# Rail-guided clean room stacker crane

**Who needs it**
- Display factories that keep glass cassettes on shelves along both sides of an aisle. People bring in dust and can't lift the load.
- We build each crane to order for one customer, about 12 a year.

**Load and shelves**
- Cassette: 500 kg, 1.2 m wide, 1.9 m long, 1.0 m high. It is carried from below by its four feet, which are 40 mm high and stand 570 × 1,640 mm apart.
- Shelf fronts are 3.3 m apart. Stored cassettes are centred 2.7 m from the aisle's centreline.
- The undersides of the stored cassettes' feet are 1.1 to 3.0 m above the floor. The opening below them is 1.05 m wide and 250 mm high.

**Room**
- Ceiling 5.2 m. The first aisle is 8.2 m long and needs 1.8 m of travel on 7.2 m of rail, supplied by us. Later aisles are longer.
- Floor anchors, aisle end stops and the aisle's power converter belong to the building.

**Performance**
- Travel 2.5 m/s, lift 0.475 m/s.
- One cassette moved to the opposite shelf, 1.4 m along and 1.2 m lower, within 30 s.
- With full load at full reach, the far support points sink 10 mm at most.
- On-board drive supply 560 V DC, the customers' standard.

**Limits**
- Crane and first rail together: 8.5 t at most.
- ISO 14644-1 class 5 at the shelves.
- Safety to EN 528. No single failure in the lift may drop the load.
- Fixed access to whatever needs service high up.

**Price**
- 450,000 euro ex works with the first rail. Tooling must pay for itself at this volume.

# The design

## What the aisle asks

The cassette weighs 500 × 9.81 = 4.9 kN and must go 2.7 m off the centreline, so reach sets the loads. The lowest shelf and the 250 mm opening limit how deep the arms and the hand can be. The clean room rules out open chains and oiled ropes near the glass.

## Two masts around a turning hand

| Choice | Taken | Alternative | Why it loses |
|---|---|---|---|
| Masts | two, load between them | one mast | about 26 kN hangs 1.86 m from the guide: 48 kN m in one mast all the time |
| Reach | mirrored pair of two-link arms | one arm | the cassette alone tilts the shoulder by 4.9 × 2.57 = 12.6 kN m; the reducer allows 12.7 |
| | | telescopic fork | saves the turn drive, but takes sliding guides under the glass |
| Lift | toothed belts, no counterweight | full counterweight | adds 2.6 t to about 7.3 t and breaks the 8.5 t limit |
| Feed | inductive pickups | sliding conductors | power contacts wear along the whole aisle |

The 26 kN and 7.3 t are estimates, to be confirmed by weighing.

The hand's farthest corner swings at √(470² + 1,390²) = 1,467 mm. That leaves 183 mm to the shelf fronts and places the masts outside the circle.

## Running on two rails

Four 520 mm polyurethane-tyred wheels are all driven. Each motor gives 14.3 N m × 28 × 0.94 / 0.26 m = 1.45 kN, so 5.8 kN in all. With about 7.4 t rolling, that is 0.78 m/s² before rolling resistance. Even the peak force, 2.5 times as high, needs 1.6 m to reach 2.5 m/s. The first aisle has 2.0 m to speed up and stop in, so it never sees top speed.

Four guide rollers grip the near rail only; the far rail may then stand a few millimetres off gauge without jamming the crane. With the cassette 3.0 m out, it tips the crane about the rail by 4.9 × 2.0 = 9.8 kN m. The crane without its arms and hand weighs over 6 t and resists with at least 59 kN m. Claws under the rail heads, 6 mm clear, are the backup.

## Lifting 26 kN without a counterweight

Each mast has two steel-cord belts, 100 mm wide. Two hoists give 2 × 23.9 × 100 × 0.94 / 0.1515 m = 29.7 kN, only 14% above the estimated weight. Acceleration uses the motors' peak torque, which is twice that.

At full reach the cassette puts 4.9 × 3.0 = 14.7 kN m into the two sliders. Their guide blocks stand 905 mm apart in height, so each of the four at one level carries 4.1 kN from this, against a rating of 60 kN.

Two spring-applied rail brakes per mast hold 20 kN against about 13 kN, whatever happens to belt, key or gearbox. Load washers under the drum's tension screws detect a slack or broken belt.

The left links locate the carriage. The right ones are pinned at both ends and have cushioned side play, because the masts' spacing varies over their height.

At the bottom buffers the turn motor is 57 mm above the floor. Solid backstops end the buffers' stroke after 45 mm.

## Turning and reaching

A slewing ring with 170 teeth turns the table through 270°. The drive gives 6.4 × 35 × 170/18 × 0.94 = 1,990 N m. Bringing the cassette to 50°/s in one second takes about 210 N m, so table, arms and hand have ample torque left. The 0.22 mm of tooth play becomes 1.3 mm at 3.0 m reach.

Each arm has two 800 mm links. The shoulders swing 120°, which moves the hand 2 × 1,600 × sin 60° = 2,771 mm. Belts on 78:39 and 30:60 teeth make elbow and wrist follow, so the hand runs straight.

One motor turns both shoulders in opposite senses through gears and two 121:1 reducers. It gives 9.55 × 48/36 × 121 × 0.8 = 1,233 N m in all. At mid-stroke that is 1,233 / 1.6 = 770 N at the hand, or 1.1 m/s² for about 680 kg of cassette and hand. Peak torque is 1,540 N m per reducer, against 2,550 rated. Tilt at full reach is about 10.3 kN m each with links and hand included, against 12.7.

Each link is a cast tub closed by a 16 mm lid with thirty M8 screws and six dowels. This torsion box is stiffer than an open tub.

## A hand that must fit under the cassette

Three spars, 145 mm deep at the root, carry four pads. The root moment is 2.45 kN × (0.41 + 2.05) m = 6.0 kN m, about 15 MPa before the screw holes. Stiffness decides here, not strength.

I expect the far pads to sink about 24 mm at full reach: 18 from the links and 6 from the spars. Deeper links would help, but every millimetre also raises the hand, which has only 34 mm to spare at the lowest shelf. Shims of 9.5 mm under the far pads take out part of the tilt.

## Materials and processes for twelve a year

| Pieces | Material | Process | What it asks of the shape |
|---|---|---|---|
| Rails, masts | 6063-T6 | extruded, sawn, drilled | constant section |
| End frames, beams, carriage | S235 | cut plate, bar and tube, welded | bearing seats milled in loose plates; a mandrel aligns the hoist's two |
| Wheels; axles | C45; 42CrMo4 | turned, drilled | round steps |
| Arm tubs | A356 | sand-cast, milled | 1.5° draft, 19 mm walls |
| Hangers, turntable, arm lids, spars | 6061-T6 | routed plate | flat outlines |
| Pinions, idler gears | 42CrMo4 | hobbed, hardened, bores ground | room for the hob |
| Cabinets | DC01 | laser or turret press, bent | straight folds |
| Mast covers, hand skin | 5052-H32 | laser-cut, some bent | flat or straight folds |
| Cassette locators | POM | sawn from bevelled strip | metal sleeves take the screw load |

The price decides three of these. Sand patterns suit 24 upper arms and 24 forearms a year. Lift rails lie on resin cast against a ground master, which avoids milling 3.5 m seats. Milling frame seats before welding avoids machining a whole frame.

Motors, gearboxes, reducers, slewing ring, bearings, belts, profile rails and switchgear are bought.

## Power, cables and dust

Lift and travel together need 29.7 × 0.475 + 5.8 × 2.5 = 28.6 kW. Two 20 kW pickups cover that, and capacitor stores cover peaks and take back braking energy. A flat energy chain feeds the carriage. The hand's sensor cable runs through one arm's hollow posts.

The slewing ring and the bearings of wheels, guide rollers and drums are sealed, and filter fans are there to hold the masts below room pressure. The tyres insulate, so four brushes earth the frames on copper strips. These do rub, close to the floor.

## Putting it together and looking after it

1. Lay the rails, roll on the end frames and bolt the long beams between them.
2. Fit cabinets, then masts with sliders, belts, covers, platforms and hangers.
3. Complete carriage, arms and hand aside. Slide them between the masts and close the links.
4. Fit the gooseneck and top tie, then finish the cables.

Ladders lead to platforms at 3.06 m, about 1.5 m below the head drums. Belts are tightened by two screws above each drum. An upper-arm belt can be changed only after lifting off the forearm and hand.

## Check against the brief

- **500 kg payload:** to be proof-tested. The castings should see about 60 MPa, again at every move. Their fatigue life is still to be worked out before release, and the heat treatment of the A356 named.
- **Cassette:** met. Pads stand at 570 × 1,640 mm; at the top of the lift 1.2 m remains below the tie.
- **Aisle width and reach:** met. The swing is 2.93 m across and the pads' centre reaches 3.0 m.
- **Shelf heights:** met. At the lower limit sensor the locators are 34 mm below the lowest cassette, and the elbows pass 40 mm over the cabinet lids' screws. The pads rise to 3.3 m.
- **Opening:** met. The part of the hand that enters is 940 mm wide and 196 mm deep over its locators; the deeper base plate stays in the aisle.
- **Room:** met. Height 4.70 m; length 5.37 m, or 7.37 m with 2.0 m of travel. Three doweled 2.4 m lengths a side make the 7.2 m of rail; later aisles take more of them.
- **Speeds:** travel missed in the first aisle, otherwise to be tested. Rated motor speeds allow 2.9 m/s and 0.475 m/s; lift has no speed in reserve. Reaching 2.5 m/s and stopping takes 2 × 1.6 = 3.2 m even at peak force, and the first aisle has 2.0 m. The buyer must still say whether 2.5 m/s may be proved on a longer rail.
- **30 s move:** to be tested. It takes 12 s at full speeds, leaving 18 s for ramps.
- **10 mm sink:** missed, at about 24 mm. To meet it the links would have to be 18 / (10 − 6) = 4.5 times as stiff, and there is no height for that. Question to the buyer, to be settled before release: may the lift instead raise the hand by the excess, about 14 mm and to be measured, while the loaded arms run out? The model's moves don't have this yet.
- **560 V DC:** met. The pickups' regulators feed a 560 V bus, and all drive amplifiers run on it.
- **8.5 t:** met on the estimate of 7.3 t, though my budget was 6.4 t. Carriage and base are the heavy groups.
- **Class 5:** to be tested, with the earth brushes watched.
- **EN 528 and no dropped load:** missed at the ladders and gates, otherwise to be tested. Platform railings and gates end 1,102 mm above the deck; at 1,050 mm they would be 50 mm short of ISO 14122-3.
- **High access:** missed as drawn, then to be tested. Ladders and platforms reach the drums, but the first rung is 800 mm above the floor. Before release, fixed steps must lead past the wheel guard to that rung, and each ladder needs a fall arrester, as ISO 14122-4 asks above 3 m of climb. The model has neither. Only 277 mm are free between the ladder's stile and the gate's hinge post, too narrow to step through safely. The gate opposite each ladder opens over a 3 m drop and must be screwed shut. Still to be worked out are steps that let the guard open and the wheel come off, a wider way from ladder to gate, an arrester that leaves it free, and whether the ladder's welded tubes bear a fall.
- **Price and tooling:** not costed. Bought parts, material and hours have to be added up against the 450,000 euro, and patterns, dies and the ground master spread over twelve cranes a year, before release. The mast section needs a 616 mm circle, so few extrusion presses can make it.
- **Twelve a year:** the processes suit it; shop capacity is to be tested.

design.py (build123d, millimetres) builds the pieces and their assembly, and ends with product, the parts list, where each made piece names the folder of its shop programs. Its other words: bodies: what moves as one, the first standing still; joins: how the copies of a body hold; joints: a tree, each at 0 in the pose drawn; stops: copies that meet at the end of a range; loops: pins that close a linkage; couples: gears, screws, belts and cables; cables: drawn only; order: each copy with the way it comes from, and how far; show: about six seconds of the product at work; stands: false if it is held, hung or bolted down; mounted: what a wall, door or bench holds; carries: the load of its use; yearly: how many are made in a year; spec: the ratings, loads, sizes and flows of such a product; drives: what moves each axis; tools: tool points with their payload; tolerances: datums, sizes and fits that matter, by piece. Part 1 of 6:

FILE: design.py
"""Rail-guided twin-mast clean room stacker crane: travel, lift, turn and reach."""

import math
from collections import defaultdict

from build123d import *


# ---- Stock ----
T2, T3, T5, T6, T8, T10, T13, T16, T19, T25, T32, T38, T51 = 1.9, 3.04, 4.76, 6.35, 7.94, 9.53, 12.7, 15.88, 19.05, 25.4, 31.75, 38.1, 50.8
PANE, BEND_R, FOIL = 5, 3.2, 0.46
BED, REAMED = 2, 0.02  # levelling resin under rails and ring; how much a dowel's hole is tight, or free
PRESS, KEYED, SEAT = 0.08, 0.02, 0.01  # interference of tyres and plugs, of keyed pinions, which go on warm, and of bearing rings (k5, J7)
PITCH = {3: 0.5, 4: 0.7, 5: 0.8, 6: 1, 8: 1.25, 10: 1.5, 12: 1.75, 16: 2, 24: 3}
CLEAR = {3: 3.4, 4: 4.5, 5: 5.5, 6: 6.6, 8: 9, 10: 11, 12: 13.5, 16: 17.5}
RIVET_HOLE, LOCK_HOLE = {4: 6.1, 5: 7.1}, 16.5  # for blind rivet nuts, and for a cam lock
SINK = {5: 10, 6: 11, 8: 15, 10: 18, 12: 20, 16: 26}
CAP_HEAD = {3: (5.5, 2.5), 4: (7, 3), 5: (8.5, 4), 6: (10, 5), 8: (13, 6), 10: (16, 8), 12: (18, 10), 16: (24, 14)}  # ISO 4762, class 10.9, set with thread locker: head, key
BUTTON_HEAD = {4: (7.6, 2.2, 2.5), 5: (9.5, 2.75, 3), 6: (10.5, 3.3, 4)}  # ISO 7380: head, height, key
CIRCLIPS = {40: (37.5, 1.75), 80: (76.5, 2.5)}  # DIN 471: groove, thickness
KEYS = {60: (18, 11, 7), 32: (10, 8, 5)}  # DIN 6885 by shaft: width, height, depth in the shaft
BEAM_FLANGE = {"type": "rect", "w": 88.9, "h": 15.875}
CABINET_ARM = {"type": "rect", "w": 50.8, "h": 25.4}
TROUGH = {"type": "box", "w": 88.9, "h": 38.1, "wall": 2, "r": 4}
BUMPER = {"type": "box", "w": 31.75, "h": 31.75, "wall": 3, "r": 4}
TIE = {"type": "box", "w": 38.1, "h": 69.85, "wall": 5, "r": 6}
STRUT = {"type": "tube", "d": 50.8, "wall": 3}
STRUT_BLOCK = {"type": "rect", "w": 69.85, "h": 44.45}
DECK_BAR = {"type": "box", "w": 31.75, "h": 31.75, "wall": 3, "r": 1}
DECK_EDGE = {"type": "rect", "w": 31.75, "h": 31.75}
POST, RUNG = {"type": "tube", "d": 31.75, "wall": 6.35}, {"type": "tube", "d": 31.75, "wall": 3}
GATE_BAR = {"type": "box", "w": 25.4, "h": 31.75, "wall": 2, "r": 3}
STILE = {"type": "box", "w": 44.45, "h": 44.45, "wall": 3, "r": 14}
SADDLE = {"type": "rect", "w": 34.925, "h": 9.525}
STAY = {"type": "box", "w": 25.4, "h": 76.2, "wall": 3, "r": 1}
CONDUIT = {"type": "tube", "d": 57.15, "wall": 2}
RISER = {"type": "tube", "d": 76.2, "wall": 2}
MAST_DUCT = {"type": "box", "w": 63.5, "h": 38.1, "wall": 2, "r": 1}
SIDE_BEAM = {"type": "box", "w": 101.6, "h": 254, "wall": 6.35, "r": 10}
LUG_POST = {"type": "box", "w": 88.9, "h": 139.7, "wall": 12.7, "r": 14}
SIDE_DUCT = {"type": "box", "w": 76.2, "h": 279.4, "wall": 2, "r": 5}
HOOP_BAR = {"type": "rect", "w": 12.7, "h": 57.15}
GOOSENECK = {"type": "tube", "d": 38.1, "wall": 3}
HAND_RIB = {"type": "rect", "w": 25.4, "h": 44.45}

# ---- Rails and running gear; x and y of the crane's right end, the left end is the same turned half round ----
RAIL_Y, RAIL_W, RAIL_H, RAIL_L, RAIL_HEAD = 1000, 200, 155, 2400, 70
STRIP_W, STRIP_T, STRIP_SLOT = 32, 3, 12  # the earth strip on the inner edge of each rail
WHEEL_X, WHEEL_D, WHEEL_W, CORE_D, BAND_D = 2130, 520, 130, 400, 464
WHEEL_Z = RAIL_H + WHEEL_D / 2
TRAVEL, TRAVEL_RATIO = 1000, 28  # each way on the rail drawn
HUB_PCD, HOUSING_PCD, GEARBOX_PCD, HOUSING_D, SHAFT_D = 120, 240, 232, 180, 60
ROLLER_X, ROLLER_D, ROLLER_W, ROLLER_Z, ROLLER_CORE_D, ROLLER_PCD = 1730, 240, 55, 90, 200, 76
ROLLER_Y = RAIL_W / 2 + ROLLER_D / 2
GUARD_HALF, GUARD_FLAT, GUARD_LOW, GUARD_W, LATCH_BACK = 289, 186, 240, 223, 45 - T6 - PANE

# ---- End frames and long beams ----
FRAME_TOP, FRAME_LOW, BELLY, ROOF_Z, ROOF_Y, ROOF_X = 526, 200, 80, 650, 705, 1900
UNDER = FRAME_TOP - T19
NOSE_X, NOSE_Y, INNER_X, WEB_X, EDGE_X, CHEEK_Y, BULKHEAD_Y = 1680, 340, 1760, 2355, 2440, 835, 140
BEAM_END, BEAM_Y, BEAM_LOW, BEAM_TOP, BEAM_HOLE_PITCH = 1571, 896, 220, 520, 206
PAD_X, PAD_Y, STUB_Z = BEAM_END + T19, (695, 905), BEAM_LOW + T19
BUFFER_X, BUFFER_Y, BUFFER_Z, BUFFER_H, BUFFER_LEG = 1520, 426, 135, 95, 1698
BUMPER_X, BUMPER_HALF, SCANNER_Z, SCANNER_STAND = 2545, 1010, 385, 68
CABINETS = {"long": (-1540, 1610), "short": (110, 1400)}  # left end, length
CABINET_Y, CABINET_W, CABINET_H, CABINET_Z = 987, 455, 282, BEAM_LOW + CABINET_ARM["h"]
POWER_Y, POWER_W, POWER_L, POWER_H, POWER_X = 900, 320, 1240, 268, 640
LOUVRE_PITCH, LOUVRE_L, LOUVRE_W, LOUVRE_H, LOUVRE_ROWS = 146, 96, 16, 7, [45 + 27 * k for k in range(7)]
ARM_SPREAD, LATCH_INSET, HANDLE_INSET, LATCH_SCREWS = 1000, 90, 150, (0, -12)
SIGHT_INSET, SIGHT_HALF = 237, (55, 88)  # the window in the last lid
TRACK_Z, TRACK_HALF, EARTH_X, EARTH_Z, BOND_X, BOND_Z, LID_STUD = 110, 22, 3.5 * BEAM_HOLE_PITCH, 440, 4 * BEAM_HOLE_PITCH, 386, (130, 40)
UNIT_EARS, UNIT_FOOT, UNIT_H, PORT_Z, POWER_PORT, PICKUP_Y, PICKUP_LEAD, SMALL_PORT = 135, 5, 170, 362, 81, 255, 312, 32.1  # inside the cabinets

# ---- Masts and lift ----
LIFT_X, HOIST_Z, DRUM_Z, LIFT_R, BELT_T, BELT_Y, BELT_W = 1912, 290, 4539, 150.1, 4.3, 26, 100  # hoist and belts
HOIST_RATIO, HOIST_TEETH = 100, 68
MAST_X, MAST_BACK, MAST_Y, MAST_IN, COVER_X = 1735, 2125, 240, 160, 2230
MAST_LOW, MAST_TOP = FRAME_TOP + T25, 4380
MAST_WALL, COVER_SEAT, FAN_X = 18, MAST_Y - 3, 72
HEAD_Z, HEAD_Y, HEAD_HALF, HEAD_TOP, HOOD_TOP = MAST_TOP + T25, 139, 182, 4675, 4703
GROOVES = (1780, 1815, 1872, 1940, 2012, 2083)
LANDS = (1797.5, 1843, 1906, 1976, 2047)  # tapped between the grooves instead of slot nuts
SECTIONS = 5
SECTION = (MAST_TOP - MAST_LOW) / SECTIONS
CLAMP_X = LIFT_X - LIFT_R
SLIDER_X = CLAMP_X + T16
GUIDE_H, GUIDE_Y, GUIDE_Z, GUIDE_L, GUIDE_PITCH = 55, 100, 800, 3520, 80  # profile rails of size 35
SKIM, SKIM_Y, BRAKE_Z = 1, 48, 2210  # the slider's milled seats, and its rail brakes
GUIDE_X = SLIDER_X + T25 - SKIM + GUIDE_H
CORE_X, CORE_T = GUIDE_X + BED, 120
NECK_Z, NECK_H, NECK_W, SLOT_HALF, CLAMP_Z = (1985, 2890), 177.8, 44.45, 25, 2440
LIFT_DOWN, LIFT_UP, STOP_X, STOP_PAD = 1050, 1300, 1706, 12
STOP_H = MAST_TOP - STOP_PAD - LIFT_UP - NECK_Z[1] - NECK_H / 2
SLIDER_Z, LIMIT_EARLY = (NECK_Z[0] - 100, NECK_Z[1] + 100), 40
LIMIT_Z = (SLIDER_Z[0] - LIFT_DOWN + LIMIT_EARLY, SLIDER_Z[1] + LIFT_UP - LIMIT_EARLY)
HEIGHT_SENSOR_Z, INPUT_BOX_Z, LOAD_WASHER_H = 690, 900, 10  # inside the mast
TIE_Y, TIE_Z, TIE_HALF, TIE_PITCH, STOOL_HALF = 240, 4558, 2085, 1200, 160

# ---- Struts, platforms, ladders ----
EAR_H, FORK_L, LOWER_TUBE_L, ADJUSTER_L, PLUG_HEAD, FINE_PITCH = 45, 60, 270, 200, 15, 2
SIDE_STRUT = ((2047, 770, ROOF_Z + T13 + EAR_H), (2047, MAST_Y + T13 + EAR_H, 2667))  # lower pin, upper pin
END_STRUT_Y = MAST_Y + STRUT_BLOCK["h"] + T19 / 2
END_STRUT = ((2385, END_STRUT_Y, FRAME_TOP + T13 + EAR_H), (2136, END_STRUT_Y, 2403))
BLOCK_Z, BLOCK_L = 2365, 125
DECK_X, DECK_END, DECK_Y, DECK_IN, DECK_LOW, RAILING_TOP = 1938, 2567, 604, 243, 3027, 4164
DECK_Z = DECK_LOW + DECK_BAR["h"] + T3
BAND_H, TOE_H, BAND_Z = 52, 118, (3593, RAILING_TOP - 52)
BAND_MIDDLES = (DECK_Z + TOE_H / 2, *(z + BAND_H / 2 for z in BAND_Z))
GATE_X, GATE_W, GATE_Z, GATE_H, GATE_GAP, KNUCKLE = 2019, 370, 3088, 1076, 8, 8  # as high as the railing, with gaps under 500 between its bars
POST_Y, HINGE_POST_X = DECK_Y - POST["d"] / 2, GATE_X + GATE_W + GATE_GAP + POST["d"] / 2
PIVOT_X, HAND_RAIL_X, GATE_LEVELS = GATE_X + GATE_W + GATE_GAP / 2, DECK_END - POST["d"] - DECK_BAR["w"], (GATE_Z + 170, GATE_Z + GATE_H - 130)
GATE_TIP = (PIVOT_X - GATE_X - GATE_BAR["r"], KNUCKLE + GATE_BAR["r"])  # the corner that meets the hand rail, from the pivot
GATE_SWING = round(90 + math.degrees(math.asin((HAND_RAIL_X - PIVOT_X - GATE_BAR["r"]) / math.hypot(*GATE_TIP)) + math.atan2(*GATE_TIP[::-1])), 1)
LADDER_X, LADDER_Y, LADDER_LOW, LADDER_TOP, RUNG_Z, RUNG_PITCH, RUNGS = (2098, 2530), 675, 650, 4255, 800, 300, 8
STAY_Z, STAY_Y, STATION_Z = (935, 2145), 440, 1050
CONDUIT_X, CONDUIT_OUT, CONDUIT_Z, CONDUIT_CLIPS = 1909.5, 52, (600, 2800), (680, 1660, 2630)
GOOSE_X, GOOSE_Y, GOOSE_Z, GOOSE_TOP, GOOSE_R, GOOSE_START, GOOSE_END, GOOSE_FOOT = 1606, -370, 600, 1500, 58, 1855, 1400, 1815
CHAIN_R, CHAIN_POD, CHAIN_CLAMP, CHAIN_END = 90, 16, 45, (28, 45)
CHAIN_Y, CHAIN_Z = (GOOSE_Y + 2 * GOOSE_R, GOOSE_Y + 2 * GOOSE_R + 2 * CHAIN_R), (GOOSE_END - T6, 1440)  # fixed end, moving end
CHAIN_PORT = (CHAIN_Y[1], 1505)
RISER_X, RISER_Y, RISER_Z, DUCT_Z = 1839, POST_Y, (2622, 3332), (570, 2660)

# ---- Hangers and carriage, at the height drawn ----
HANGER_X, PIN_Y, PIN_Z, LINK_PITCH, LINK_R, PIN_D = 1650, 502, 1890, 245, 70, 40
CAR_LOW, CAR_Y, LUG_LOW = 1280, 720, 1250
CAR_TOP, CAR_IN = CAR_LOW + SIDE_BEAM["h"], CAR_Y - SIDE_BEAM["w"]
CAR_END = HANGER_X - LUG_POST["w"] - T10
SEAT_Z, SEAT_HALF, DUCT_L = 1454, 620, 1440
SEAT_LOW = SEAT_Z - BED - T25
WEB_PLACE, DUCT_MID, HANGER_PORT = 1000, 1368, (380, CAR_LOW + 85)

# ---- Turntable and arms; gearing ----
RING_R, RING_H, RING_STEP, RING_PCD, RING_BOLTS = 615, 56, 5, (1188, 1080), 24
TURN_MODULE, RING_TEETH, TURN_TEETH, TURN_RATIO, TURN_PILOT = 6, 170, 18, 35, 90
TURN_X = TURN_MODULE * (RING_TEETH - TURN_TEETH) / 2
TURN_POSE, BACKLASH = 1.2, 0.11  # degrees as drawn; what the teeth of each wheel are thinned by
TURNED = Rot(0, 0, TURN_POSE)
TABLE_R, TABLE_Z, TABLE_POCKET = 565, SEAT_Z + RING_H + RING_STEP, 26.8
REDUCER_Z, REDUCER_H, REDUCER_D, REDUCER_PCD, OUTPUT_PCD, REDUCER_RATIO = TABLE_Z + T51 - TABLE_POCKET, 80, 390, 360, 240, 121
GEAR_MODULE, INPUT_TEETH, IDLER_TEETH, REACH_TEETH, GEAR_W, GEAR_Z, GEAR_PLATE_TOP = 2.5, 48, 88, 36, 25, 1486, TABLE_Z - T32
SHOULDER_X, SHOULDER_Y, LINK, FOLD = 280, 135, 800, 60
IDLER_X = GEAR_MODULE * IDLER_TEETH / 2
REACH_MOTOR = (IDLER_X, SHOULDER_Y - GEAR_MODULE * (IDLER_TEETH + REACH_TEETH) / 2)
ELBOW_X, ELBOW_Y = SHOULDER_X + LINK * math.cos(math.radians(FOLD)), SHOULDER_Y - LINK * math.sin(math.radians(FOLD))
WRIST_Y = 2 * ELBOW_Y - SHOULDER_Y
ELBOW_BEARING = {"d": 160, "od": 295, "b": 35, "inner": 184, "outer": 270, "m": 10}  # bolted crossed roller bearings
WRIST_BEARING = {"d": 115, "od": 240, "b": 28, "inner": 139, "outer": 217, "m": 8}
UPPER = {"z": 1585, "h": 130, "r": (236, 230), "teeth": (78, 39), "belt": 2450, "belt_z": 78, "idlers": (500, 500), "bore": 120, "collar": 52, "bearing": ELBOW_BEARING}
FORE = {"z": 1722, "h": 118, "r": (240, 170), "teeth": (30, 60), "belt": 2240, "belt_z": 64, "idlers": (310, 490), "bore": 90, "collar": 48, "bearing": WRIST_BEARING}
ARM_WALL, ARM_FLOOR, ARM_SEAT, ARM_PAD, ARM_DRAFT, ARM_STOCK, DOME_R, DOME_T = 19, 14, 22, 18, 1.5, 3, 168, 26
HUB_D, HUB_TOP, CASE_D, OUTPUT_D, OUTPUT_BOLTS, PILOT, LID_WINDOW, LID_PANE = 170, 44, 326, 290, 18, 5, 320, 356
DOME_Z = REDUCER_Z + REDUCER_H - UPPER["z"]
PULLEY_W, ARM_BELT_W, POST_D, POST_BORE, POST_PCD, ELBOW_PCD, LOCK_D, SMALL_LOCK = 28, 20, 60, 24, 88, 125, 90, (50, 80)
TOOTH_PITCH, PITCH_LINE, GROOVE_D, GROOVE_DEPTH, GROOVE_LIP = 14, 1.4, 9.525, 6.2, 1.6  # 14M: the cord lies 1.4 over the rim, the tooth is 6 high
FORE_PAD, CABLE_WAY_Z, CABLE_WAY_OUT, NECK_D, POST_BEARING, POST_BEARING_Z = 2, 9, 14, 155, (60, 95, 18), DOME_Z + 9
TENSIONER_H, TENSIONER_THROW, TENSIONER_TEETH, TENSIONER_BORE = 39, 12, 30, 50

# ---- Hand ----
HAND_Z, HAND_TOP, HAND_HALF, NOSE_END, SPAR_ROOT, SKIN_START, HAND_TIP = 1848, 2025, 470, -1445, -1385, -960, 1390
SPAR_LOW, SPAR_TIP = HAND_Z + T32, 55
SPAR_X = (-HAND_HALF + T32 / 2, 0, HAND_HALF - T32 / 2)
RIB_Y, RIB_L = (-945, -590, 310, 1050, 1375), HAND_HALF - T32 - T51 / 2
PLATE_X, PLATE_Y, PLATE_SIZE, LOCATOR_H = 285, (-590, 1050), (285, 310), 30
BOARD_X, BOARD_Y, BOARD_SIZE, SEAT_SENSOR = 150, -1060, (100, 60), (-70, -110)
SPAR_WAY = (PLATE_Y[0] + 92, SPAR_LOW + 70)


def circle_of(pcd, count, start=0, x=0, y=0):
    angles = [math.radians(start + 360 * k / count) for k in range(count)]
    return [(x + pcd / 2 * math.cos(a), y + pcd / 2 * math.sin(a)) for a in angles]


def grid(xs, ys, x=0, y=0):
    return [(x + a, y + b) for a in xs for b in ys]


def both(v):
    return (-v, v)


# ---- Hole patterns that two pieces share ----
FOOT_BOLTS = grid(range(1705, 2200, 98), both(272))
STRIP_SCREWS, RAIL_DOWELS = grid((RAIL_W / 2 - 26,), (20, RAIL_L / 2, RAIL_L - 20)), grid(both(85), (11,))
BEAM_BOLTS = grid((765, 855), (275, 370, 465))
GUIDE_BOLTS = grid(both(40), (885, 935), ROLLER_X)
GUARD_BOLTS = grid(both(210), both(170))
WINDOW_SCREWS = grid(both(GUARD_HALF - 9), (-120, 170))
CLAW_BOLTS, CLAW_GAP, BRUSH_SCREWS = grid((795, 865), (260,)), 6, grid((860, 880), (177,))
SHELF_BOLTS = grid((2405,), (-600, -200, 200, 600))
SCANNER_SCREWS = grid(both(62), (-50,))
CABINET_BOLTS = grid(both(ARM_SPREAD / 2), (40, 280))
CABINET_FANS, RANGE_SENSOR, RANGE_SCREWS = grid((90, 225), (130,)), (480, 375), both(76)
ISOLATOR, ISOLATOR_SCREWS, LID_SCREW = (365, 130), grid(both(36), (0,)), (LATCH_INSET - 1, 16)
POWER_FANS, STORE_Y, STORE_HALF, BRAKING_Y, BRAKING_PORT = grid(both(400), (250,)), 140, 300, POWER_W + 85, (410, 225)
MAST_END_TAPS = grid((MAST_X + 16, MAST_BACK - 16), (-218, -182, 182, 218))
TOOLING_HOLES = grid(both(100), both(215), LIFT_X)  # for clamping on the mill
COVER_SCREWS = (200, SECTION - 200)
WEB_SCREWS, INPUT_BOX_SCREWS, CHAIN_SCREWS = both(18), both(110), grid((0,), both(34))
GUIDE_SCREWS = range(GUIDE_PITCH // 2, GUIDE_L, GUIDE_PITCH)
BLOCK_SCREWS = grid(both(25), both(36))
CLAMP_SCREWS = grid((-140, 0, 140), (-70, 0, 70))
CLAMP_GAPS, GAP_DEPTH = grid(both(BELT_Y + BELT_W / 2), [TOOTH_PITCH * (k - 5.5) for k in range(12)]), 6
NECK_SCREWS = grid(both(11), (-60, -25, 25, 60))
HOOD_SCREWS = grid(both(150), (4480,))
HOOD_PANE_SCREWS = grid(both(HEAD_Y + T25 / 2), (4430, 4650))
STRUT_FOOT_SCREWS = grid(both(32), both(32))
STRUT_PLATE_SCREWS = (-80, -55, 55, 80)
BLOCK_BOLTS = (22, 62, 102)
BRACKET_SCREWS = grid(LANDS[3:], (2880, 2930, 2980))
STAY_SCREWS = grid(LANDS[3:], both(22))
FAN_BOX_Z, FAN_BOX_H, FAN_BOX_HALF, FAN_BOX_DEEP, FAN_Z, FAN_SCREWS = 95, 590, 99, 150, (150, 440), grid(both(52.5), both(52.5))[::3]
FAN_BOX_SCREWS = grid(both(FAN_BOX_HALF + 16), (60, FAN_BOX_H / 2, FAN_BOX_H - 60))
DOOR_Z, DOOR_HALF, DOOR_H, DOOR_LAP, DOOR_LOCK, DOOR_SWING = 360, 195, 610, 14, (-170, 100), 100
DOOR_SWITCH_Z = DOOR_H / 2 - 24
LUG_SCREWS = grid(both(40), (60, 125, 190, 255))
LINK_SCREWS = circle_of(104, 6, 30, 0, -LINK_PITCH)
SPACER_SCREWS = grid(both(45), (-LINK_PITCH / 2,))
STOP_BOX, FLAG, FLAG_SCREWS = (-290, 2014), (-205, 2560), grid((0,), both(13))
OVERHANG_SENSORS = [(452, 2060), (425, 1935)]
GEAR_BOLTS, GEAR_DOWELS, NIPPLE = grid((-225, 0, 225), (-75,)) + grid((-110, 0, 110), (280,)), [(-150, -75), (55, 280)], (-110, 50)
RING_DOWEL_ANGLE, DOWEL_SLOT_L, DOWEL_SLOT_DEEP = 135, 14, 22  # of each race's two dowels the first stands in a slot that points at the second
RING_DOWELS = [circle_of(pcd, 2, RING_DOWEL_ANGLE) for pcd in RING_PCD]
SHOULDERS = grid(both(SHOULDER_X), [SHOULDER_Y])
SMALL_FLANGE = circle_of(145, 4, 45)  # 130 mm servo flange: pilot 110, bolt circle 145
SPAR_BOLTS, SKIN_SCREWS = (-1340, -1250, -1090, -1000), (-900, -330, 240, 810, 1330)
SKIN_CLEAR = 5.8  # ISO 273 coarse for M5, as the skin's screws stand far apart
PLATE_SCREWS = grid(both(122), (0,))
LOCATORS = [(-20, 45, 0), (62, -45, 90)]  # on a pad: x, y, heading
BOARD_HOLES, BOARD_PLUGS = grid(both(44), both(24)), [(0, 21), (-25, -20), (0, -20), (25, -20)]
BEAM_WAYS, BULKHEAD_WAY, TOP_WAY_Y, HAND_WAY = grid((805,), (322, 418)), (2230, 390), 345, (60, NOSE_END + 90)  # cable ways
KEEPER_X = {"near": (200, 620, 1030, 1420), "far": (900, 1250)}
DUCT_SCREWS, STATION_SCREWS, COWL_SCREWS = (150, 1045, 1940), (-14, 399), (-1300, -1040)
COVER_SCREW_X, FRONT_SCREW_Y = MAST_BACK - 14, 200


# =========================== Materials, finishes and the list of pieces ===========================
STEEL, SHEET_STEEL, SHAFT_STEEL, GEAR_STEEL = "mild steel S235", "steel DC01", "steel C45", "alloy steel 42CrMo4"
ALU, SHEET_ALU, PROFILE_ALU, CAST_ALU = "aluminium 6061-T6", "aluminium 5052-H32", "aluminium 6063-T6", "aluminium A356"
LEVELLING_RESIN = "steel-filled epoxy levelling compound"
BLACK, WHITE, GREY, DARK, LIGHT, SILVER = "#222222 paint", "#f4f4f4 paint", "#707070 paint", "#505050 paint", "#d6d6d6 paint", "#a9a9a9 paint"
TINTED, ORANGE, CARRIAGE, ARM_GREY, ANODISED = "#7fe0dc clear", "#d06a00 plastic", "#626262 paint", "#6a6a6a paint", "#707070 anodised"
PIECES = {}


def title(make):
    return make.__name__[5:].replace("_", " ").capitalize()


def made(material, finish, **more):
    def enter(make):
        PIECES[title(make)] = {"folder": make.__name__[5:], "material": material, "finish": finish, **more}
        return make
    return enter


def bought(name, material, finish, grams, **more):
    def enter(make):
        PIECES[title(make)] = {"bought": name, "material": material, "finish": finish, "grams": grams, **more}
        return make
    return enter


def female(m, points, z0, z1, pitch=None):
    return [{"male": False, "d": m, "pitch": pitch or PITCH[m], "from": [x, y, z0], "to": [x, y, z1]} for x, y in points]


def male(m, z0, z1, pitch=None):
    return [{"male": True, "d": m, "pitch": pitch or PITCH[m], "from": [0, 0, z0], "to": [0, 0, z1]}]


# =========================== Features ===========================
X, Y, Z = Vector(1, 0, 0), Vector(0, 1, 0), Vector(0, 0, 1)
CUT, ON_BASE, FROM_TOP = Mode.SUBTRACT, (Align.CENTER, Align.CENTER, Align.MIN), (Align.CENTER, Align.CENTER, Align.MAX)


def at(x, y, z, way=Z, side=None):
    """A place whose z points along way and whose x along side."""
    return Plane((x, y, z), side or (Y if abs(way.X) > 0.9 else X), way).location


def on(points, z, way=Z):
    return [at(x, y, z, way) for x, y in points]


def rect(x0, x1, y0, y1, r=0, mode=Mode.ADD):
    with Locations(((x0 + x1) / 2, (y0 + y1) / 2)):
        if r:
            RectangleRounded(abs(x1 - x0), abs(y1 - y0), r, mode=mode)
        else:
            Rectangle(abs(x1 - x0), abs(y1 - y0), mode=mode)


def twice_area(points):
    return sum(a[0] * b[1] - b[0] * a[1] for a, b in zip(points, points[1:] + points[:1]))


def outline(points, r=0, mode=Mode.ADD):
    face = Face(Wire.make_polygon(points if twice_area(points) > 0 else points[::-1]))
    add(face.fillet_2d(r, face.vertices()) if r else face, mode=mode)


def mirrored(half):
    """An outline that is the same on both sides of its upright axis."""
    return half + [(-x, y) for x, y in half[::-1] if x]


def holes(d, points=((0, 0),)):
    with Locations(*points):
        Circle(d / 2, mode=CUT)


def dowel_slot(point, mode=CUT):
    with Locations(point):
        SlotOverall(DOWEL_SLOT_L, 10 + REAMED, rotation=RING_DOWEL_ANGLE, mode=mode)


def lobes(r0, r1, length=LINK, mode=Mode.ADD):
    """Two circles, length apart along x, with their tangents."""
    c = (r0 - r1) / length
    s = math.sqrt(1 - c * c)
    a, b, p, q = (r0 * c, -r0 * s), (length + r1 * c, -r1 * s), (length + r1 * c, r1 * s), (r0 * c, r0 * s)
    add(Face(Wire([Edge.make_line(a, b), Edge.make_three_point_arc(b, (length + r1, 0), p), Edge.make_line(p, q), Edge.make_three_point_arc(q, (-r0, 0), a)])), mode=mode)


def block(x0, x1, y0, y1, z0, z1, mode=Mode.ADD):
    with Locations(((x0 + x1) / 2, (y0 + y1) / 2, (z0 + z1) / 2)):
        Box(abs(x1 - x0), abs(y1 - y0), abs(z1 - z0), mode=mode)


def disc(d, z0, z1, points=((0, 0),), mode=Mode.ADD):
    with Locations(*on(points, z0)):
        Cylinder(d / 2, z1 - z0, align=ON_BASE, mode=mode)


def drill(d, places, depth):
    with Locations(*places):
        Cylinder(d / 2, depth, align=FROM_TOP, mode=CUT)


def counterbore(m, places, depth):
    drill(CLEAR[m], places, depth)
    drill(SINK[m], places, m + 0.6)


def tap(m, places, depth):
    """Blind threads, drilled three pitches deeper."""
    core, floor = (m - PITCH[m]) / 2, depth + 3 * PITCH[m]
    half = [(0, 0), (m / 2, 0), (m / 2, -depth), (core, -depth), (core, -floor), (0, -floor - 0.6 * core)]
    with Locations(*places):
        add(Solid.revolve(Face(Wire.make_polygon([(r, 0, z) for r, z in half])), 360, Axis.Z), mode=CUT)


def ream(d, places, depth):
    """Blind holes for pins."""
    half = [(0, 0), (d / 2, 0), (d / 2, -depth), (0, -depth - 0.3 * d)]
    with Locations(*places):
        add(Solid.revolve(Face(Wire.make_polygon([(r, 0, z) for r, z in half])), 360, Axis.Z), mode=CUT)


def keyway(shaft, z0, z1):
    w, h, sunk = KEYS[shaft]
    block(0, shaft / 2 + h - sunk + 0.3, -w / 2, w / 2, z0, z1, CUT)


def key_shape(shaft, length, height=None):
    """A parallel key as it lies in the +x side of a shaft along z."""
    w, h, sunk = KEYS[shaft]
    with BuildPart() as p:
        with BuildSketch(Plane.YZ.offset(shaft / 2 - sunk)):
            SlotOverall(length, w, rotation=90)
        extrude(amount=height or h)
    return p.part


def eased(profile, c=0.5):
    """A turned profile (r, z) with a lead-in chamfer on every outside corner."""
    out, sense = [], math.copysign(1, twice_area(profile))
    for a, b, n in zip(profile[-1:] + profile, profile, profile[1:] + profile[:1]):
        u, v = Vector(b) - Vector(a), Vector(n) - Vector(b)
        if b[0] and u.cross(v).Z * sense > 0 and abs(u.dot(v)) < 1e-6 and min(u.length, v.length) > 2:
            out += [tuple(Vector(b) - u.normalized() * c)[:2], tuple(Vector(b) + v.normalized() * c)[:2]]
        else:
            out.append(b)
    return out


def turned(profile):
    with BuildPart() as p:
        with BuildSketch(Plane.XZ):
            outline(eased(profile))
        revolve(axis=Axis.Z)
    return p.part


def steps(z, outside, inside=((0, None),)):
    """A turned profile from z upward: each step is a diameter and the z at which it ends."""
    def side(stairs):
        ends = [z] + [end if end is not None else outside[-1][1] for _, end in stairs]
        return [(d / 2, level) for (d, _), low, high in zip(stairs, ends, ends[1:]) for level in (low, high)]
    return side(outside) + side(inside)[::-1]


def bar(section, length):
    """A length of stock along z."""
    with BuildPart() as p:
        with BuildSketch():
            for inset, mode in [(0, Mode.ADD)] + [(section.get("wall"), CUT)] * ("wall" in section):
                if "d" in section:
                    Circle(section["d"] / 2 - inset, mode=mode)
                else:
                    rect(*both(section["w"] / 2 - inset), *both(section["h"] / 2 - inset), max(section.get("r", 0) - inset, 0), mode)
        extrude(amount=length)
    return p.part


def folded(line, t, width, radius=BEND_R):
    """Sheet bent along its middle line in x and y, width along z."""
    points = [Vector(q) for q in line]
    ways = [(b - a).normalized() for a, b in zip(points, points[1:])]
    sides = []
    for s in (t / 2, -t / 2):
        edges, tail = [], points[0] + Z.cross(ways[0]) * s
        for corner, u, v in zip(points[1:], ways, ways[1:]):
            left, r = math.copysign(1, u.cross(v).Z), radius + t / 2
            back = r * math.tan(math.radians(u.get_angle(v) / 2))
            start, end, centre = corner - u * back + Z.cross(u) * s, corner + v * back + Z.cross(v) * s, corner - u * back + Z.cross(u) * r * left
            edges += [Edge.make_line(tail, start), Edge.make_three_point_arc(start, centre + (u - v).normalized() * (r - s * left), end)]
            tail = end
        sides.append(edges + [Edge.make_line(tail, points[-1] + Z.cross(ways[-1]) * s)])
    ends = [Edge.make_line(sides[0][0] @ 0, sides[1][0] @ 0), Edge.make_line(sides[0][-1] @ 1, sides[1][-1] @ 1)]
    with BuildPart() as p:
        extrude(Face(Wire.combine(sides[0] + sides[1] + ends)[0]), amount=width, dir=Z)
    return p.part


def slab(x0, x1, y0, y1, t, *hole_sets, r=0):
    """A rectangular plate with through holes: (diameter, points) for each set."""
    with BuildPart() as p:
        with BuildSketch():
            rect(x0, x1, y0, y1, r)
            for d, points in hole_sets:
                holes(d, points)
        extrude(amount=t)
    return p.part


def gear(module, teeth, backlash, tip=1, root=1.25, mode=Mode.ADD):
    """An involute wheel of 20 degrees with a tooth on +x."""
    pitch_r = module * teeth / 2
    base_r, tip_r, root_r = pitch_r * math.cos(math.radians(20)), pitch_r + tip * module, pitch_r - root * module
    involute = lambda r: math.tan(math.acos(min(base_r / r, 1))) - math.acos(min(base_r / r, 1))
    flank = lambda r: (math.pi * module / 2 - backlash) / (2 * pitch_r) + involute(pitch_r) - involute(r)
    foot = lambda r: math.pi / teeth - math.acos(root_r / r) + (math.sqrt(r * r - root_r * root_r) - 0.28 * module - backlash / 2) / pitch_r  # as the hob's corner leaves it
    half = lambda r: flank(r) if r >= base_r else foot(r)
    spot = lambda r, k, s: (r * math.cos(2 * math.pi * k / teeth + s * half(r)), r * math.sin(2 * math.pi * k / teeth + s * half(r)))
    low, edges = max(base_r, root_r), []
    for k in range(teeth):
        for s in (-1, 1):
            edges.append(Edge.make_three_point_arc(spot(low, k, s), spot((low + tip_r) / 2, k, s), spot(tip_r, k, s)))
            if low > root_r:
                edges.append(Edge.make_three_point_arc(spot(root_r, k, s), spot(0.7 * root_r + 0.3 * low, k, s), spot(low, k, s)))
        edges += [Edge.make_line(spot(tip_r, k, -1), spot(tip_r, k, 1)), Edge.make_line(spot(root_r, k, 1), spot(root_r, k + 1, -1))]
    add(Face(Wire.combine(edges, 1e-5)[0]), mode=mode)


def race(d, od, b, inner, split=None):
    """One ring of a rolling bearing; the rollers are drawn as a ridge on the inner ring."""
    r, h = split or (d + od) / 4, min(b / 4, (od - d) / 10)
    edge, r = (d / 2, r - 0.02) if inner else (od / 2, r + 0.02)
    return turned([(edge, 0), (r, 0), (r, b / 2 - h), (r + h, b / 2), (r, b / 2 + h), (r, b), (edge, b)])


def circlip(shaft):
    groove, t = CIRCLIPS[shaft]
    with BuildPart() as p:
        with BuildSketch():
            Circle(shaft / 2 + 4)
            rect(0, shaft / 2 + 7, -9, 9, 2)
            holes(groove)
            holes(2.5, grid((shaft / 2 + 3,), both(5)))
            rect(0, shaft, -1.5, 1.5, mode=CUT)
        extrude(amount=t)
    return p.part


def hexagon_nut(m, flats, height):
    with BuildPart() as p:
        with BuildSketch():
            RegularPolygon(flats / 2, 6, major_radius=False)
            holes(m)
        extrude(amount=height)
    return p.part


def cap_screw(m, length):
    head, key = CAP_HEAD[m]
    with BuildPart() as p:
        with BuildSketch(Plane.XZ):
            outline([(0, -length), (m / 2, -length), (m / 2, 0), (head / 2, 0), (head / 2, 0.9 * m), (head / 2 - 0.1 * m, m), (0, m)])
        revolve(axis=Axis.Z)
        with BuildSketch(Plane.XY.offset(m)):
            RegularPolygon(key / 2, 6, major_radius=False)
        extrude(amount=-0.55 * m, mode=CUT)
    return p.part


def button_screw(m, length):
    head, height, key = BUTTON_HEAD[m]
    with BuildPart() as p:
        with BuildSketch(Plane.XZ):
            with BuildLine():
                Polyline((0.22 * head, height), (0, height), (0, -length), (m / 2, -length), (m / 2, 0), (head / 2, 0))
                RadiusArc((0.22 * head, height), (head / 2, 0), 0.5 * head)
            make_face()
        revolve(axis=Axis.Z)
        with BuildSketch(Plane.XY.offset(height)):
            RegularPolygon(key / 2, 6, major_radius=False)
        extrude(amount=-0.6 * height, mode=CUT)
    return p.part


def dowel(d, length):
    with BuildPart() as p:
        disc(d, 0, length)
        chamfer(p.edges().filter_by(GeomType.CIRCLE), d / 10)
    return p.part


# =========================== Rails and end frames ===========================
@made(PROFILE_ALU, ANODISED)
def make_floor_rail():  # a length of the aisle
    edge, neck = RAIL_W / 2, RAIL_H - RAIL_HEAD
    with BuildPart() as p:
        with BuildSketch():
            outline(mirrored([(edge, 0), (edge, 20), (80, 24), (74, 45), (58, 62), (58, neck), (edge, neck), (edge, RAIL_H)]))
            for s in (1, -1):
                rect(s * 7, s * (edge - 13), neck + 11, RAIL_H - 17, mode=CUT)
                outline([(s * 7, 12), (s * 70, 12), (s * 63, 40), (s * 47, 57), (s * 47, neck), (s * 7, neck)], mode=CUT)
        extrude(amount=RAIL_L)
        tap(4, [at(x, RAIL_H, z, Y) for x, z in STRIP_SCREWS], 10)
        ream(10 + REAMED, on(RAIL_DOWELS, 0, -Z), 22)
        ream(10 - REAMED, on(RAIL_DOWELS, RAIL_L), 21)
    return p.part


@bought("tinned copper earth strip 32 x 3, 7200 long, punched", "copper", "steel", 6200)
def make_earth_strip():  # the brushes' bare track, in one length over the joints; its screws bond each rail
    with BuildPart() as p:
        block(RAIL_W / 2 - STRIP_W, RAIL_W / 2, RAIL_H, RAIL_H + STRIP_T, 0, 3 * RAIL_L)
        with BuildSketch(Plane.XZ.offset(-RAIL_H - STRIP_T)):  # slots take up the rails' lengths
            with Locations(*[(x, z + k * RAIL_L) for x, z in STRIP_SCREWS for k in range(3)]):
                SlotOverall(STRIP_SLOT, CLEAR[4], rotation=90)
        extrude(amount=STRIP_T, mode=CUT)
    return p.part


@made(STEEL, BLACK)
def make_frame_top():
    with BuildPart() as p:
        with BuildSketch():
            rect(INNER_X, EDGE_X, *both(CHEEK_Y))
            rect(NOSE_X, INNER_X, *both(NOSE_Y))
            rect(LIFT_X - 168, LIFT_X + 168, *both(135), 8, CUT)  # the belts pass here
            for s in (1, -1):
                rect(WHEEL_X - 150, WHEEL_X + 150, s * 390, s * (CHEEK_Y + 40), 30, CUT)  # open over the travel drives
                holes(10, [(END_STRUT[0][0] + x, s * END_STRUT_Y + y) for x, y in STRUT_FOOT_SCREWS])
            holes(50, grid([CONDUIT_X], both(TOP_WAY_Y)))
            holes(10, [(GOOSE_FOOT + x, GOOSE_Y + y) for x, y in STRUT_FOOT_SCREWS])
            holes(16, FOOT_BOLTS)
        extrude(amount=T19)
    return p.part


@made(STEEL, BLACK)
def make_outer_web():
    return slab(*both(CHEEK_Y), FRAME_LOW + T13, UNDER, T10, (130, grid((-745, -480, -205, 205, 480, 745), (375,))), (CLEAR[5], grid(RANGE_SCREWS, (0,), *RANGE_SENSOR)))


@bought("laser distance sensor 24 V 6 W, 100 m", "aluminium", LIGHT, 800, threads=female(5, grid(RANGE_SCREWS, (0,)), 0, -10))
def make_distance_sensor():  # reads the crane's place from a reflector at the aisle's end
    with BuildPart() as p:
        block(-86, 86, -20, 20, -10, 0)
        block(-35, 35, -50, 50, -95, 0)
        disc(50, -5, 0, mode=CUT)
        drill(5, on(grid(RANGE_SCREWS, (0,)), 0), 10)
    return p.part


@made(STEEL, BLACK)
def make_inner_web():
    with BuildPart() as p:
        with BuildSketch():
            outline([(NOSE_Y, BELLY), (500, BELLY), (620, STUB_Z), (CHEEK_Y, STUB_Z), (CHEEK_Y, UNDER), (NOSE_Y, UNDER)])
            rect(510, 785, 315, 440, 25, CUT)
        extrude(amount=T10)
    return p.part


@made(STEEL, BLACK)
def make_nose_plate():
    with BuildPart() as p:
        with BuildSketch():
            rect(*both(NOSE_Y), BELLY, UNDER)
            for s in (1, -1):
                rect(s * 75, s * 265, 280, 442, 22, CUT)
        extrude(amount=T10)
    return p.part


@made(STEEL, BLACK)
def make_nose_side():
    return slab(NOSE_X + T10, INNER_X + T10, BELLY, UNDER, T10)


@made(STEEL, BLACK)
def make_hoist_bulkhead():
    with BuildPart() as p:
        with BuildSketch():
            outline([(NOSE_X + T10, BELLY), (2100, BELLY), (2230, FRAME_LOW + T13), (WEB_X, FRAME_LOW + T13), (WEB_X, UNDER), (NOSE_X + T10, UNDER)])
            holes(HOUSING_D, [(LIFT_X, HOIST_Z)])
            holes(12, circle_of(GEARBOX_PCD, 6, 30, LIFT_X, HOIST_Z))
            holes(130, [BULKHEAD_WAY])
            holes(CLEAR[6], grid(both(170), both(150), LIFT_X, HOIST_Z))  # for clamping on the mill
        extrude(amount=T25)
    return p.part


@made(STEEL, BLACK)
def make_bottom_flange():
    return slab(2275, EDGE_X, *both(CHEEK_Y), T13, (8, SHELF_BOLTS))


@made(STEEL, BLACK)
def make_frame_rib():
    return slab(WEB_X + T10, EDGE_X, FRAME_LOW + T13, UNDER, T10)


@made(STEEL, BLACK)
def make_wheel_cheek():
    with BuildPart() as p:
        with BuildSketch():
            outline([(PAD_X + T19, STUB_Z), (1840, STUB_Z), (1880, FRAME_LOW), (EDGE_X, FRAME_LOW), (EDGE_X, ROOF_Z), (1880, ROOF_Z), (1830, 610), (PAD_X + T19, 610)])
            holes(HOUSING_D, [(WHEEL_X, WHEEL_Z)])
            holes(16, circle_of(HOUSING_PCD, 6, 0, WHEEL_X, WHEEL_Z))
            holes(12, circle_of(GEARBOX_PCD, 6, 30, WHEEL_X, WHEEL_Z))
            holes(8, [(WHEEL_X + x, WHEEL_Z + z) for x, z in GUARD_BOLTS])
            holes(14, [(x, z) for x, z in circle_of(GEARBOX_PCD, 6, 30, LIFT_X, HOIST_Z) if z > HOIST_Z or x > LIFT_X + 1])  # for a driver on the hoist's screws
        extrude(amount=T25)
    return p.part


@made(STEEL, BLACK)
def make_corner_plate():
    return slab(755, 963, FRAME_LOW, ROOF_Z, T19, (12, CLAW_BOLTS))


@made(STEEL, BLACK)
def make_roof_gusset():
    with BuildPart() as p:
        with BuildSketch():
            outline([(520, FRAME_TOP), (CHEEK_Y, FRAME_TOP), (CHEEK_Y, ROOF_Z - T13), (680, ROOF_Z - T13), (520, FRAME_TOP + 10)])
        extrude(amount=T10)
    return p.part


@made(STEEL, BLACK)
def make_frame_roof():
    x, y, _ = SIDE_STRUT[0]
    return slab(ROOF_X, EDGE_X, ROOF_Y, CHEEK_Y, T13, (10, [(x + a, y + b) for a, b in STRUT_FOOT_SCREWS]))


@made(STEEL, BLACK)
def make_beam_pad():
    return slab(*PAD_Y, BEAM_LOW, 620, T19, (16, BEAM_BOLTS), (50, BEAM_WAYS))


@made(STEEL, BLACK)
def make_guide_pad():
    return slab(ROLLER_X - 70, ROLLER_X + 70, 725, 965, T19, (CLEAR[16], GUIDE_BOLTS), r=10)


@made(STEEL, BLACK)
def make_buffer_shelf():
    return slab(BUFFER_X - 60, BUFFER_LEG, BUFFER_Y - 60, BUFFER_Y + 60, T13, (12, [(BUFFER_X, BUFFER_Y)]))


@made(STEEL, BLACK)
def make_backstop():  # the lug post lands on it after 45 of the buffer's stroke, with the turn motor still off the floor
    return bar(STRUT_BLOCK, BUFFER_H - 45)


@made(STEEL, BLACK)
def make_buffer_rib():
    with BuildPart() as p:
        with BuildSketch():
            outline([(BUFFER_X - 60, BELLY), (INNER_X, BELLY), (INNER_X, UNDER), (BUFFER_LEG, UNDER), (BUFFER_LEG, BUFFER_Z - T13), (BUFFER_X - 60, BUFFER_Z - T13)])
        extrude(amount=T38)
    return p.part


@bought("cellular polyurethane buffer 80 x 95 with M12 stud", "rubber", "#6a6a6a plastic", 420, threads=[{"male": True, "d": 12, "pitch": 1.75, "from": [0, 0, 0], "to": [0, 0, -12]}])
def make_lift_buffer():
    with BuildPart() as p:
        disc(80, 0, BUFFER_H)
        fillet(p.edges().sort_by(Axis.Z)[-1], 8)
        disc(12, -12, 0)
    return p.part


@made(STEEL, WHITE)
def make_rail_claw():
    hook, shoe, rail = RAIL_H - RAIL_HEAD - CLAW_GAP, RAIL_H + STRIP_T + CLAW_GAP, RAIL_Y - RAIL_W / 2
    with BuildPart() as p:
        with BuildSketch():
            outline([(770, 290), (770, 190), (830, 130), (830, hook - 28), (rail + 25, hook - 28), (rail + 25, hook), (rail - CLAW_GAP, hook),
                     (rail - CLAW_GAP, shoe), (rail + 25, shoe), (rail + 25, shoe + 25), (rail - 10, shoe + 60), (rail - 10, 290)])
            with Locations(*CLAW_BOLTS):
                RectangleRounded(CLEAR[12] + 1, CLEAR[12] + 8, 6.5, mode=CUT)  # to set the gap under load
            holes(CLEAR[5], BRUSH_SCREWS)
        extrude(amount=T10)
    return p.part


@bought("earthing brush with spring holder", "brass", "#404040 paint", 330, threads=female(5, BRUSH_SCREWS, 0, -16))
def make_earthing_brush():  # the tyres insulate, so the frame is earthed to the rail's copper strip
    edge = RAIL_Y - RAIL_W / 2
    with BuildPart() as p:
        block(edge - 50, edge + 24, RAIL_H + 8, RAIL_H + 36, -16, 0)
        block(edge + 4, edge + 20, RAIL_H + STRIP_T, RAIL_H + 8, -13, -3)
        drill(5, on(BRUSH_SCREWS, 0), 16)
    return p.part


@made(STEEL, WHITE)
def make_bumper_shelf():
    return slab(2380, BUMPER_X + BUMPER["w"], *both(750), T5, (CLEAR[8], SHELF_BOLTS), r=5)


@made(STEEL, WHITE)
def make_bumper_bar():
    return bar(BUMPER, 2 * BUMPER_HALF)


@bought("self-adhesive safety edge 25 x 20, 2020 long, 24 V", "rubber", "#8a8a8a plastic", 700)
def make_safety_edge():
    with BuildPart() as p:
        with BuildSketch():
            rect(0, 20, -12.5, 12.5)
        extrude(amount=2 * BUMPER_HALF)
        fillet(p.edges().filter_by(Axis.Z).group_by(Axis.X)[-1], 10)
    return p.part


SCANNER_BRACKET = [(0, -120), (SCANNER_STAND - T3 / 2, -120), (SCANNER_STAND - T3 / 2, 120), (0, 120)]


@made(SHEET_STEEL, WHITE)
def make_scanner_bracket():
    with BuildPart() as p:
        with Locations((0, 0, -115)):
            add(folded(SCANNER_BRACKET, T3, 230))
        drill(RIVET_HOLE[5], [at(SCANNER_STAND, y, z, X) for y, z in SCANNER_SCREWS], T3)
    return p.part


@bought("safety laser scanner 24 V 8 W", "aluminium", "#6c6c6c plastic", 1900)
def make_laser_scanner():
    with BuildPart() as p:
        block(0, 6, -75, 75, -95, -15)
        block(6, 80, -50, 50, -100, -25)
        disc(135, -100, -25, [(80, 0)])
        disc(96, -25, 5, [(80, 0)])
        disc(112, 5, 42, [(80, 0)])
        fillet(p.edges().sort_by(Axis.Z)[-1], 8)
        drill(CLEAR[5], [at(6, y, z, X) for y, z in SCANNER_SCREWS], 6)
    return p.part


# =========================== Travel drive; z runs outward from the cheek's inner face ===========================
HUB_Z = RAIL_Y - CHEEK_Y + 5  # the face that carries the wheel
AXLE_BEARINGS, AXLE_BEARING_W, AXLE_KEY_Z, AXLE_KEY_L = (7, 95), 40, -55, 70
SPACER_Z = AXLE_BEARINGS[0] + AXLE_BEARING_W
BEARING_HOUSING = steps(5, [(HOUSING_D - 0.06, T25), (280, 45), (180, 135)], [(140 - SEAT, SPACER_Z), (126, AXLE_BEARINGS[1]), (140 - SEAT, 135)])
AXLE = steps(-100, [(SHAFT_D - 0.04, -10), (80 + SEAT, 4.35), (76.5, 7), (80 + SEAT, 135), (96, HUB_Z - 25), (150, HUB_Z), (79.94, HUB_Z + 37)])
AXLE_SPACER = steps(0, [(95, AXLE_BEARINGS[1] - SPACER_Z)], [(80.5, None)])
WHEEL = steps(-WHEEL_W / 2, [(CORE_D + PRESS, WHEEL_W / 2)], [(330, 5), (80, 40), (330, None)])
WHEEL_BEARING = "sealed spherical roller bearing BS2-2216-2RS, 80 x 140 x 40"
TYRE = "polyurethane press-on tyre 520 x 130 x 400"
TRAVEL_DRIVE = "planetary gearbox 28:1 with servo motor 400 V 4.5 kW 14.3 N m, brake and absolute encoder"
HOIST_DRIVE = f"planetary gearbox {HOIST_RATIO}:1 with servo motor 400 V 7.5 kW 23.9 N m, brake and absolute encoder"
TRAVEL_BOX, TRAVEL_MOTOR, HOIST_BOX, HOIST_MOTOR, PLUG_L = 230, 310, 240, 360, 90  # lengths


@made(SHAFT_STEEL, "blackened steel")
def make_bearing_housing():
    with BuildPart() as p:
        add(turned(BEARING_HOUSING))
        drill(CLEAR[16], on(circle_of(HOUSING_PCD, 6), 45), 45 - T25)
    return p.part


@made(GEAR_STEEL, "steel")
def make_axle():
    with BuildPart() as p:
        add(turned(AXLE))
        drill(12, on(circle_of(HUB_PCD, 12), HUB_Z), 25)
        with Locations((0, 0, AXLE_KEY_Z)):
            add(key_shape(SHAFT_D, AXLE_KEY_L), mode=CUT)
    return p.part


@made(STEEL, "steel")
def make_axle_spacer():
    return turned(AXLE_SPACER)


@made(SHAFT_STEEL, LIGHT)
def make_wheel():
    with BuildPart() as p:
        add(turned(WHEEL))
        drill(CLEAR[12], on(circle_of(HUB_PCD, 12), 40), 35)
        drill(40, on(circle_of(245, 12, 15), 40), 35)
    return p.part


@bought(TYRE, "steel", LIGHT, 44000)
def make_tyre_band():
    return turned(steps(-WHEEL_W / 2, [(BAND_D, WHEEL_W / 2)], [(CORE_D, None)]))


@bought(TYRE, "polyurethane", ORANGE, 6900)
def make_tyre():
    with BuildPart() as p:
        Cylinder(WHEEL_D / 2, WHEEL_W)
        chamfer(p.edges().filter_by(GeomType.CIRCLE), 5)
        Hole(BAND_D / 2)
    return p.part

@bought(WHEEL_BEARING, "bearing steel", "ground steel", 1100)
def make_wheel_bearing_outer():
    return race(80, 140, AXLE_BEARING_W, False)


@bought(WHEEL_BEARING, "bearing steel", "ground steel", 1000)
def make_wheel_bearing_inner():
    return race(80, 140, AXLE_BEARING_W, True)


@bought("shaft circlip DIN 471 80 x 2.5", "spring steel", "blackened steel", 27, flexible=True)
def make_axle_circlip():
    return circlip(80)


@bought("parallel key DIN6885 A 18 x 11 x 70", "steel C45", "steel", 103)
def make_axle_key():
    return key_shape(SHAFT_D, AXLE_KEY_L)


def gearbox_case(length):
    """Flange on z = 0, motor seat at z = length."""
    with BuildPart() as p:
        add(turned(steps(-4, [(HOUSING_D - 0.06, 0), (260, 18), (200, 70), (206, 80), (200, 130), (170, length - 25)], [(120, 12), (100.06, 40), (130, 60.1), (100.06, 126), (36, None)])))
        with BuildSketch(Plane.XY.offset(length - 25)):
            RectangleRounded(180, 180, 18)
            holes(36)
        extrude(amount=25)
        drill(CLEAR[12], on(circle_of(GEARBOX_PCD, 6, 30), 18), 18)
    return p.part


def gearbox_output(nose):
    with BuildPart() as p:
        add(turned(steps(nose, [(100, 40.05), (128, 60.05), (100, 125)], [(SHAFT_D, 105), (0, None)])))
        keyway(SHAFT_D, nose, 105)
    return p.part


def plug_end(size, length, way, out=PLUG_L):
    """Where the cable leaves the plug of an angled socket on a motor's side."""
    return Vector(-size / 2 - 18, 0, 0.74 * length) + way * out


def servo_case(size, length, shaft, plug=None):
    """Flange on z = 0, then stator, brake and encoder. The M23 hybrid socket is on the back, or on the side with its plug pointing along plug."""
    with BuildPart() as p:
        with BuildSketch():
            RectangleRounded(size, size, size / 10)
        extrude(amount=14)
        with BuildSketch(Plane.XY.offset(14)) as stator:
            Rectangle(size - 4, size - 4)
            chamfer(stator.vertices(), 0.28 * size)
        extrude(amount=0.68 * length - 14)
        disc(0.9 * size, 0.68 * length, 0.86 * length)
        disc(0.6 * size, 0.86 * length, length - 12)
        if plug is None:
            disc(28, length - 12, length)
        else:
            x, _, z = plug_end(size, length, plug, 0)
            block(x - 15, -0.4 * size, -15, 15, z - 15, z + 15)
            with Locations(at(x, 0, z, plug)):
                Cylinder(14, PLUG_L, align=ON_BASE)
        disc(shaft + 0.06, 0, 30, mode=CUT)
        disc(0.55 * size + 1, 29.95, 0.6 * length + 0.05, mode=CUT)
    return p.part


def servo_rotor(size, length, shaft, stub):
    return turned(steps(-stub, [(shaft, 30), (0.55 * size, 0.6 * length)]))


@bought(TRAVEL_DRIVE, "cast iron", SILVER, 33000)
def make_travel_gearbox():
    return gearbox_case(TRAVEL_BOX)


@bought(TRAVEL_DRIVE, "steel", "steel", 5500)
def make_travel_output():
    return gearbox_output(10)


@bought(TRAVEL_DRIVE, "aluminium", SILVER, 17000)
def make_travel_motor():
    return servo_case(180, TRAVEL_MOTOR, 35)


@bought(TRAVEL_DRIVE, "steel", "steel", 7000)
def make_travel_rotor():
    return servo_rotor(180, TRAVEL_MOTOR, 35, TRAVEL_BOX - 125.05)


# =========================== Wheel guards, about the wheel's centre ===========================
def guard_line(inset=0):
    half, flat = GUARD_HALF - inset, GUARD_FLAT - 0.414 * inset
    return mirrored([(190 - 1.414 * inset, -GUARD_LOW), (half, -141 + 0.414 * inset), (half, flat), (flat, half)])


GUARD_SLOPE = at((GUARD_HALF + GUARD_FLAT) / 2, (GUARD_HALF + GUARD_FLAT) / 2, GUARD_W / 2, X + Y, Z) * Pos(0, 0, T2 / 2)
GUARD_LATCHES = [(x, GUARD_HALF + T2 / 2, Y) for x in both(150)] + [(GUARD_HALF + T2 / 2, -40, X)]


@made(SHEET_STEEL, GREY)
def make_guard_back():
    with BuildPart() as p:
        with BuildSketch():
            outline(guard_line(-T2 / 2))
            holes(290)
            holes(CLEAR[8], GUARD_BOLTS)
        extrude(amount=T2)
    return p.part


@made(SHEET_STEEL, GREY)
def make_guard_band():
    with BuildPart() as p:
        add(folded(guard_line(), T2, GUARD_W))
        with BuildSketch(GUARD_SLOPE):
            RectangleRounded(185, 105, 5)
        extrude(amount=-T2, mode=CUT)
        drill(RIVET_HOLE[4], [at(x, y, z, way) for x, y, way in GUARD_LATCHES for u in LATCH_SCREWS for z in (LATCH_BACK - u, GUARD_W - LATCH_BACK + u)], T2)
    return p.part


@made(STEEL, GREY)
def make_guard_rim():
    with BuildPart() as p:
        with BuildSketch():
            outline(guard_line(-T2 / 2) + guard_line(19)[::-1])
            holes(5, WINDOW_SCREWS)
        extrude(amount=T6)
    return p.part


@made("acrylic", TINTED)
def make_guard_window():
    with BuildPart() as p:
        with BuildSketch():
            outline(guard_line(-T2 / 2), 4)
            holes(CLEAR[5], WINDOW_SCREWS)
        extrude(amount=PANE)
    return p.part


@made("acrylic", TINTED)
def make_tread_window():
    return slab(*both(105), *both(64), 3, r=5)


@bought("small toggle latch 67 x 26 with safety catch", "steel", "#3c3c3c paint", 35)
def make_latch():
    """Its hook reaches over an edge that lies 45 along x from the first screw."""
    with BuildPart() as p:
        block(-20, 20, -13, 13, 0, 2)
        block(8, 20, -10, 10, 2, 4)
        block(8, 36, -10, 10, 4, 12)
        block(36, 47, -13, 13, 4, 7)
        block(45, 47, -13, 13, -6, 4)
        drill(CLEAR[4], on(grid(LATCH_SCREWS, (0,)), 2), 2)
    return p.part


def rivet_nut(m):  # without the bulge that setting makes
    return turned(steps(-2.5 * m, [(RIVET_HOLE[m], 0)], [(m, None)]))


@bought("knurled blind rivet nut M4, flush head", "steel", "zinc steel", 1.3, threads=female(4, [(0, 0)], 0, -10))
def make_small_rivet_nut():
    return rivet_nut(4)


@bought("knurled blind rivet nut M5, flush head", "steel", "zinc steel", 2, threads=female(5, [(0, 0)], 0, -12.5))
def make_large_rivet_nut():
    return rivet_nut(5)


# =========================== Guide rollers ===========================
BRACKET_Z = BEAM_LOW - T25
ROLLER = steps(0, [(ROLLER_CORE_D - 0.1, ROLLER_W)], [(80 - SEAT, 38.2), (72, 45), (130, None)])
ROLLER_PIN = steps(1, [(40 + SEAT, 5.85), (37.5, 8), (40 + SEAT, 38.2), (54, BRACKET_Z - ROLLER_Z - 16), (100, BRACKET_Z - ROLLER_Z)])
ROLLER_BEARING = "sealed double-row ball bearing 3208, 40 x 80 x 30.2"


@made(STEEL, WHITE)
def make_guide_bracket():
    with BuildPart() as p:
        with BuildSketch():
            rect(*both(65), *both(ROLLER_Y + 70), 25)
            holes(16, [(x - ROLLER_X, RAIL_Y - y) for x, y in GUIDE_BOLTS])
        extrude(amount=T25)
        for y in both(ROLLER_Y):
            counterbore(8, on(circle_of(ROLLER_PCD, 6, 0, 0, y), T25), T25)
    return p.part


@made(STEEL, WHITE)
def make_guide_gusset():
    with BuildPart() as p:
        with BuildSketch():
            outline([(-150, 0), (30, 0), (30, 105), (10, 105), (-150, 12)])
        extrude(amount=T10)
    return p.part


@made(SHAFT_STEEL, "#3b35c8 paint")
def make_roller_pin():
    with BuildPart() as p:
        add(turned(ROLLER_PIN))
        drill(8, on(circle_of(ROLLER_PCD, 6), BRACKET_Z - ROLLER_Z), 16)
    return p.part


@made(ALU, "aluminium")
def make_guide_roller():
    return turned(ROLLER)


@bought("polyurethane tyre 240 x 55 x 200, for bonding", "polyurethane", ORANGE, 1600)
def make_roller_tyre():
    with BuildPart() as p:
        disc(ROLLER_D, 0, ROLLER_W)
        chamfer(p.edges().filter_by(GeomType.CIRCLE), 3)
        Hole(ROLLER_CORE_D / 2)
    return p.part
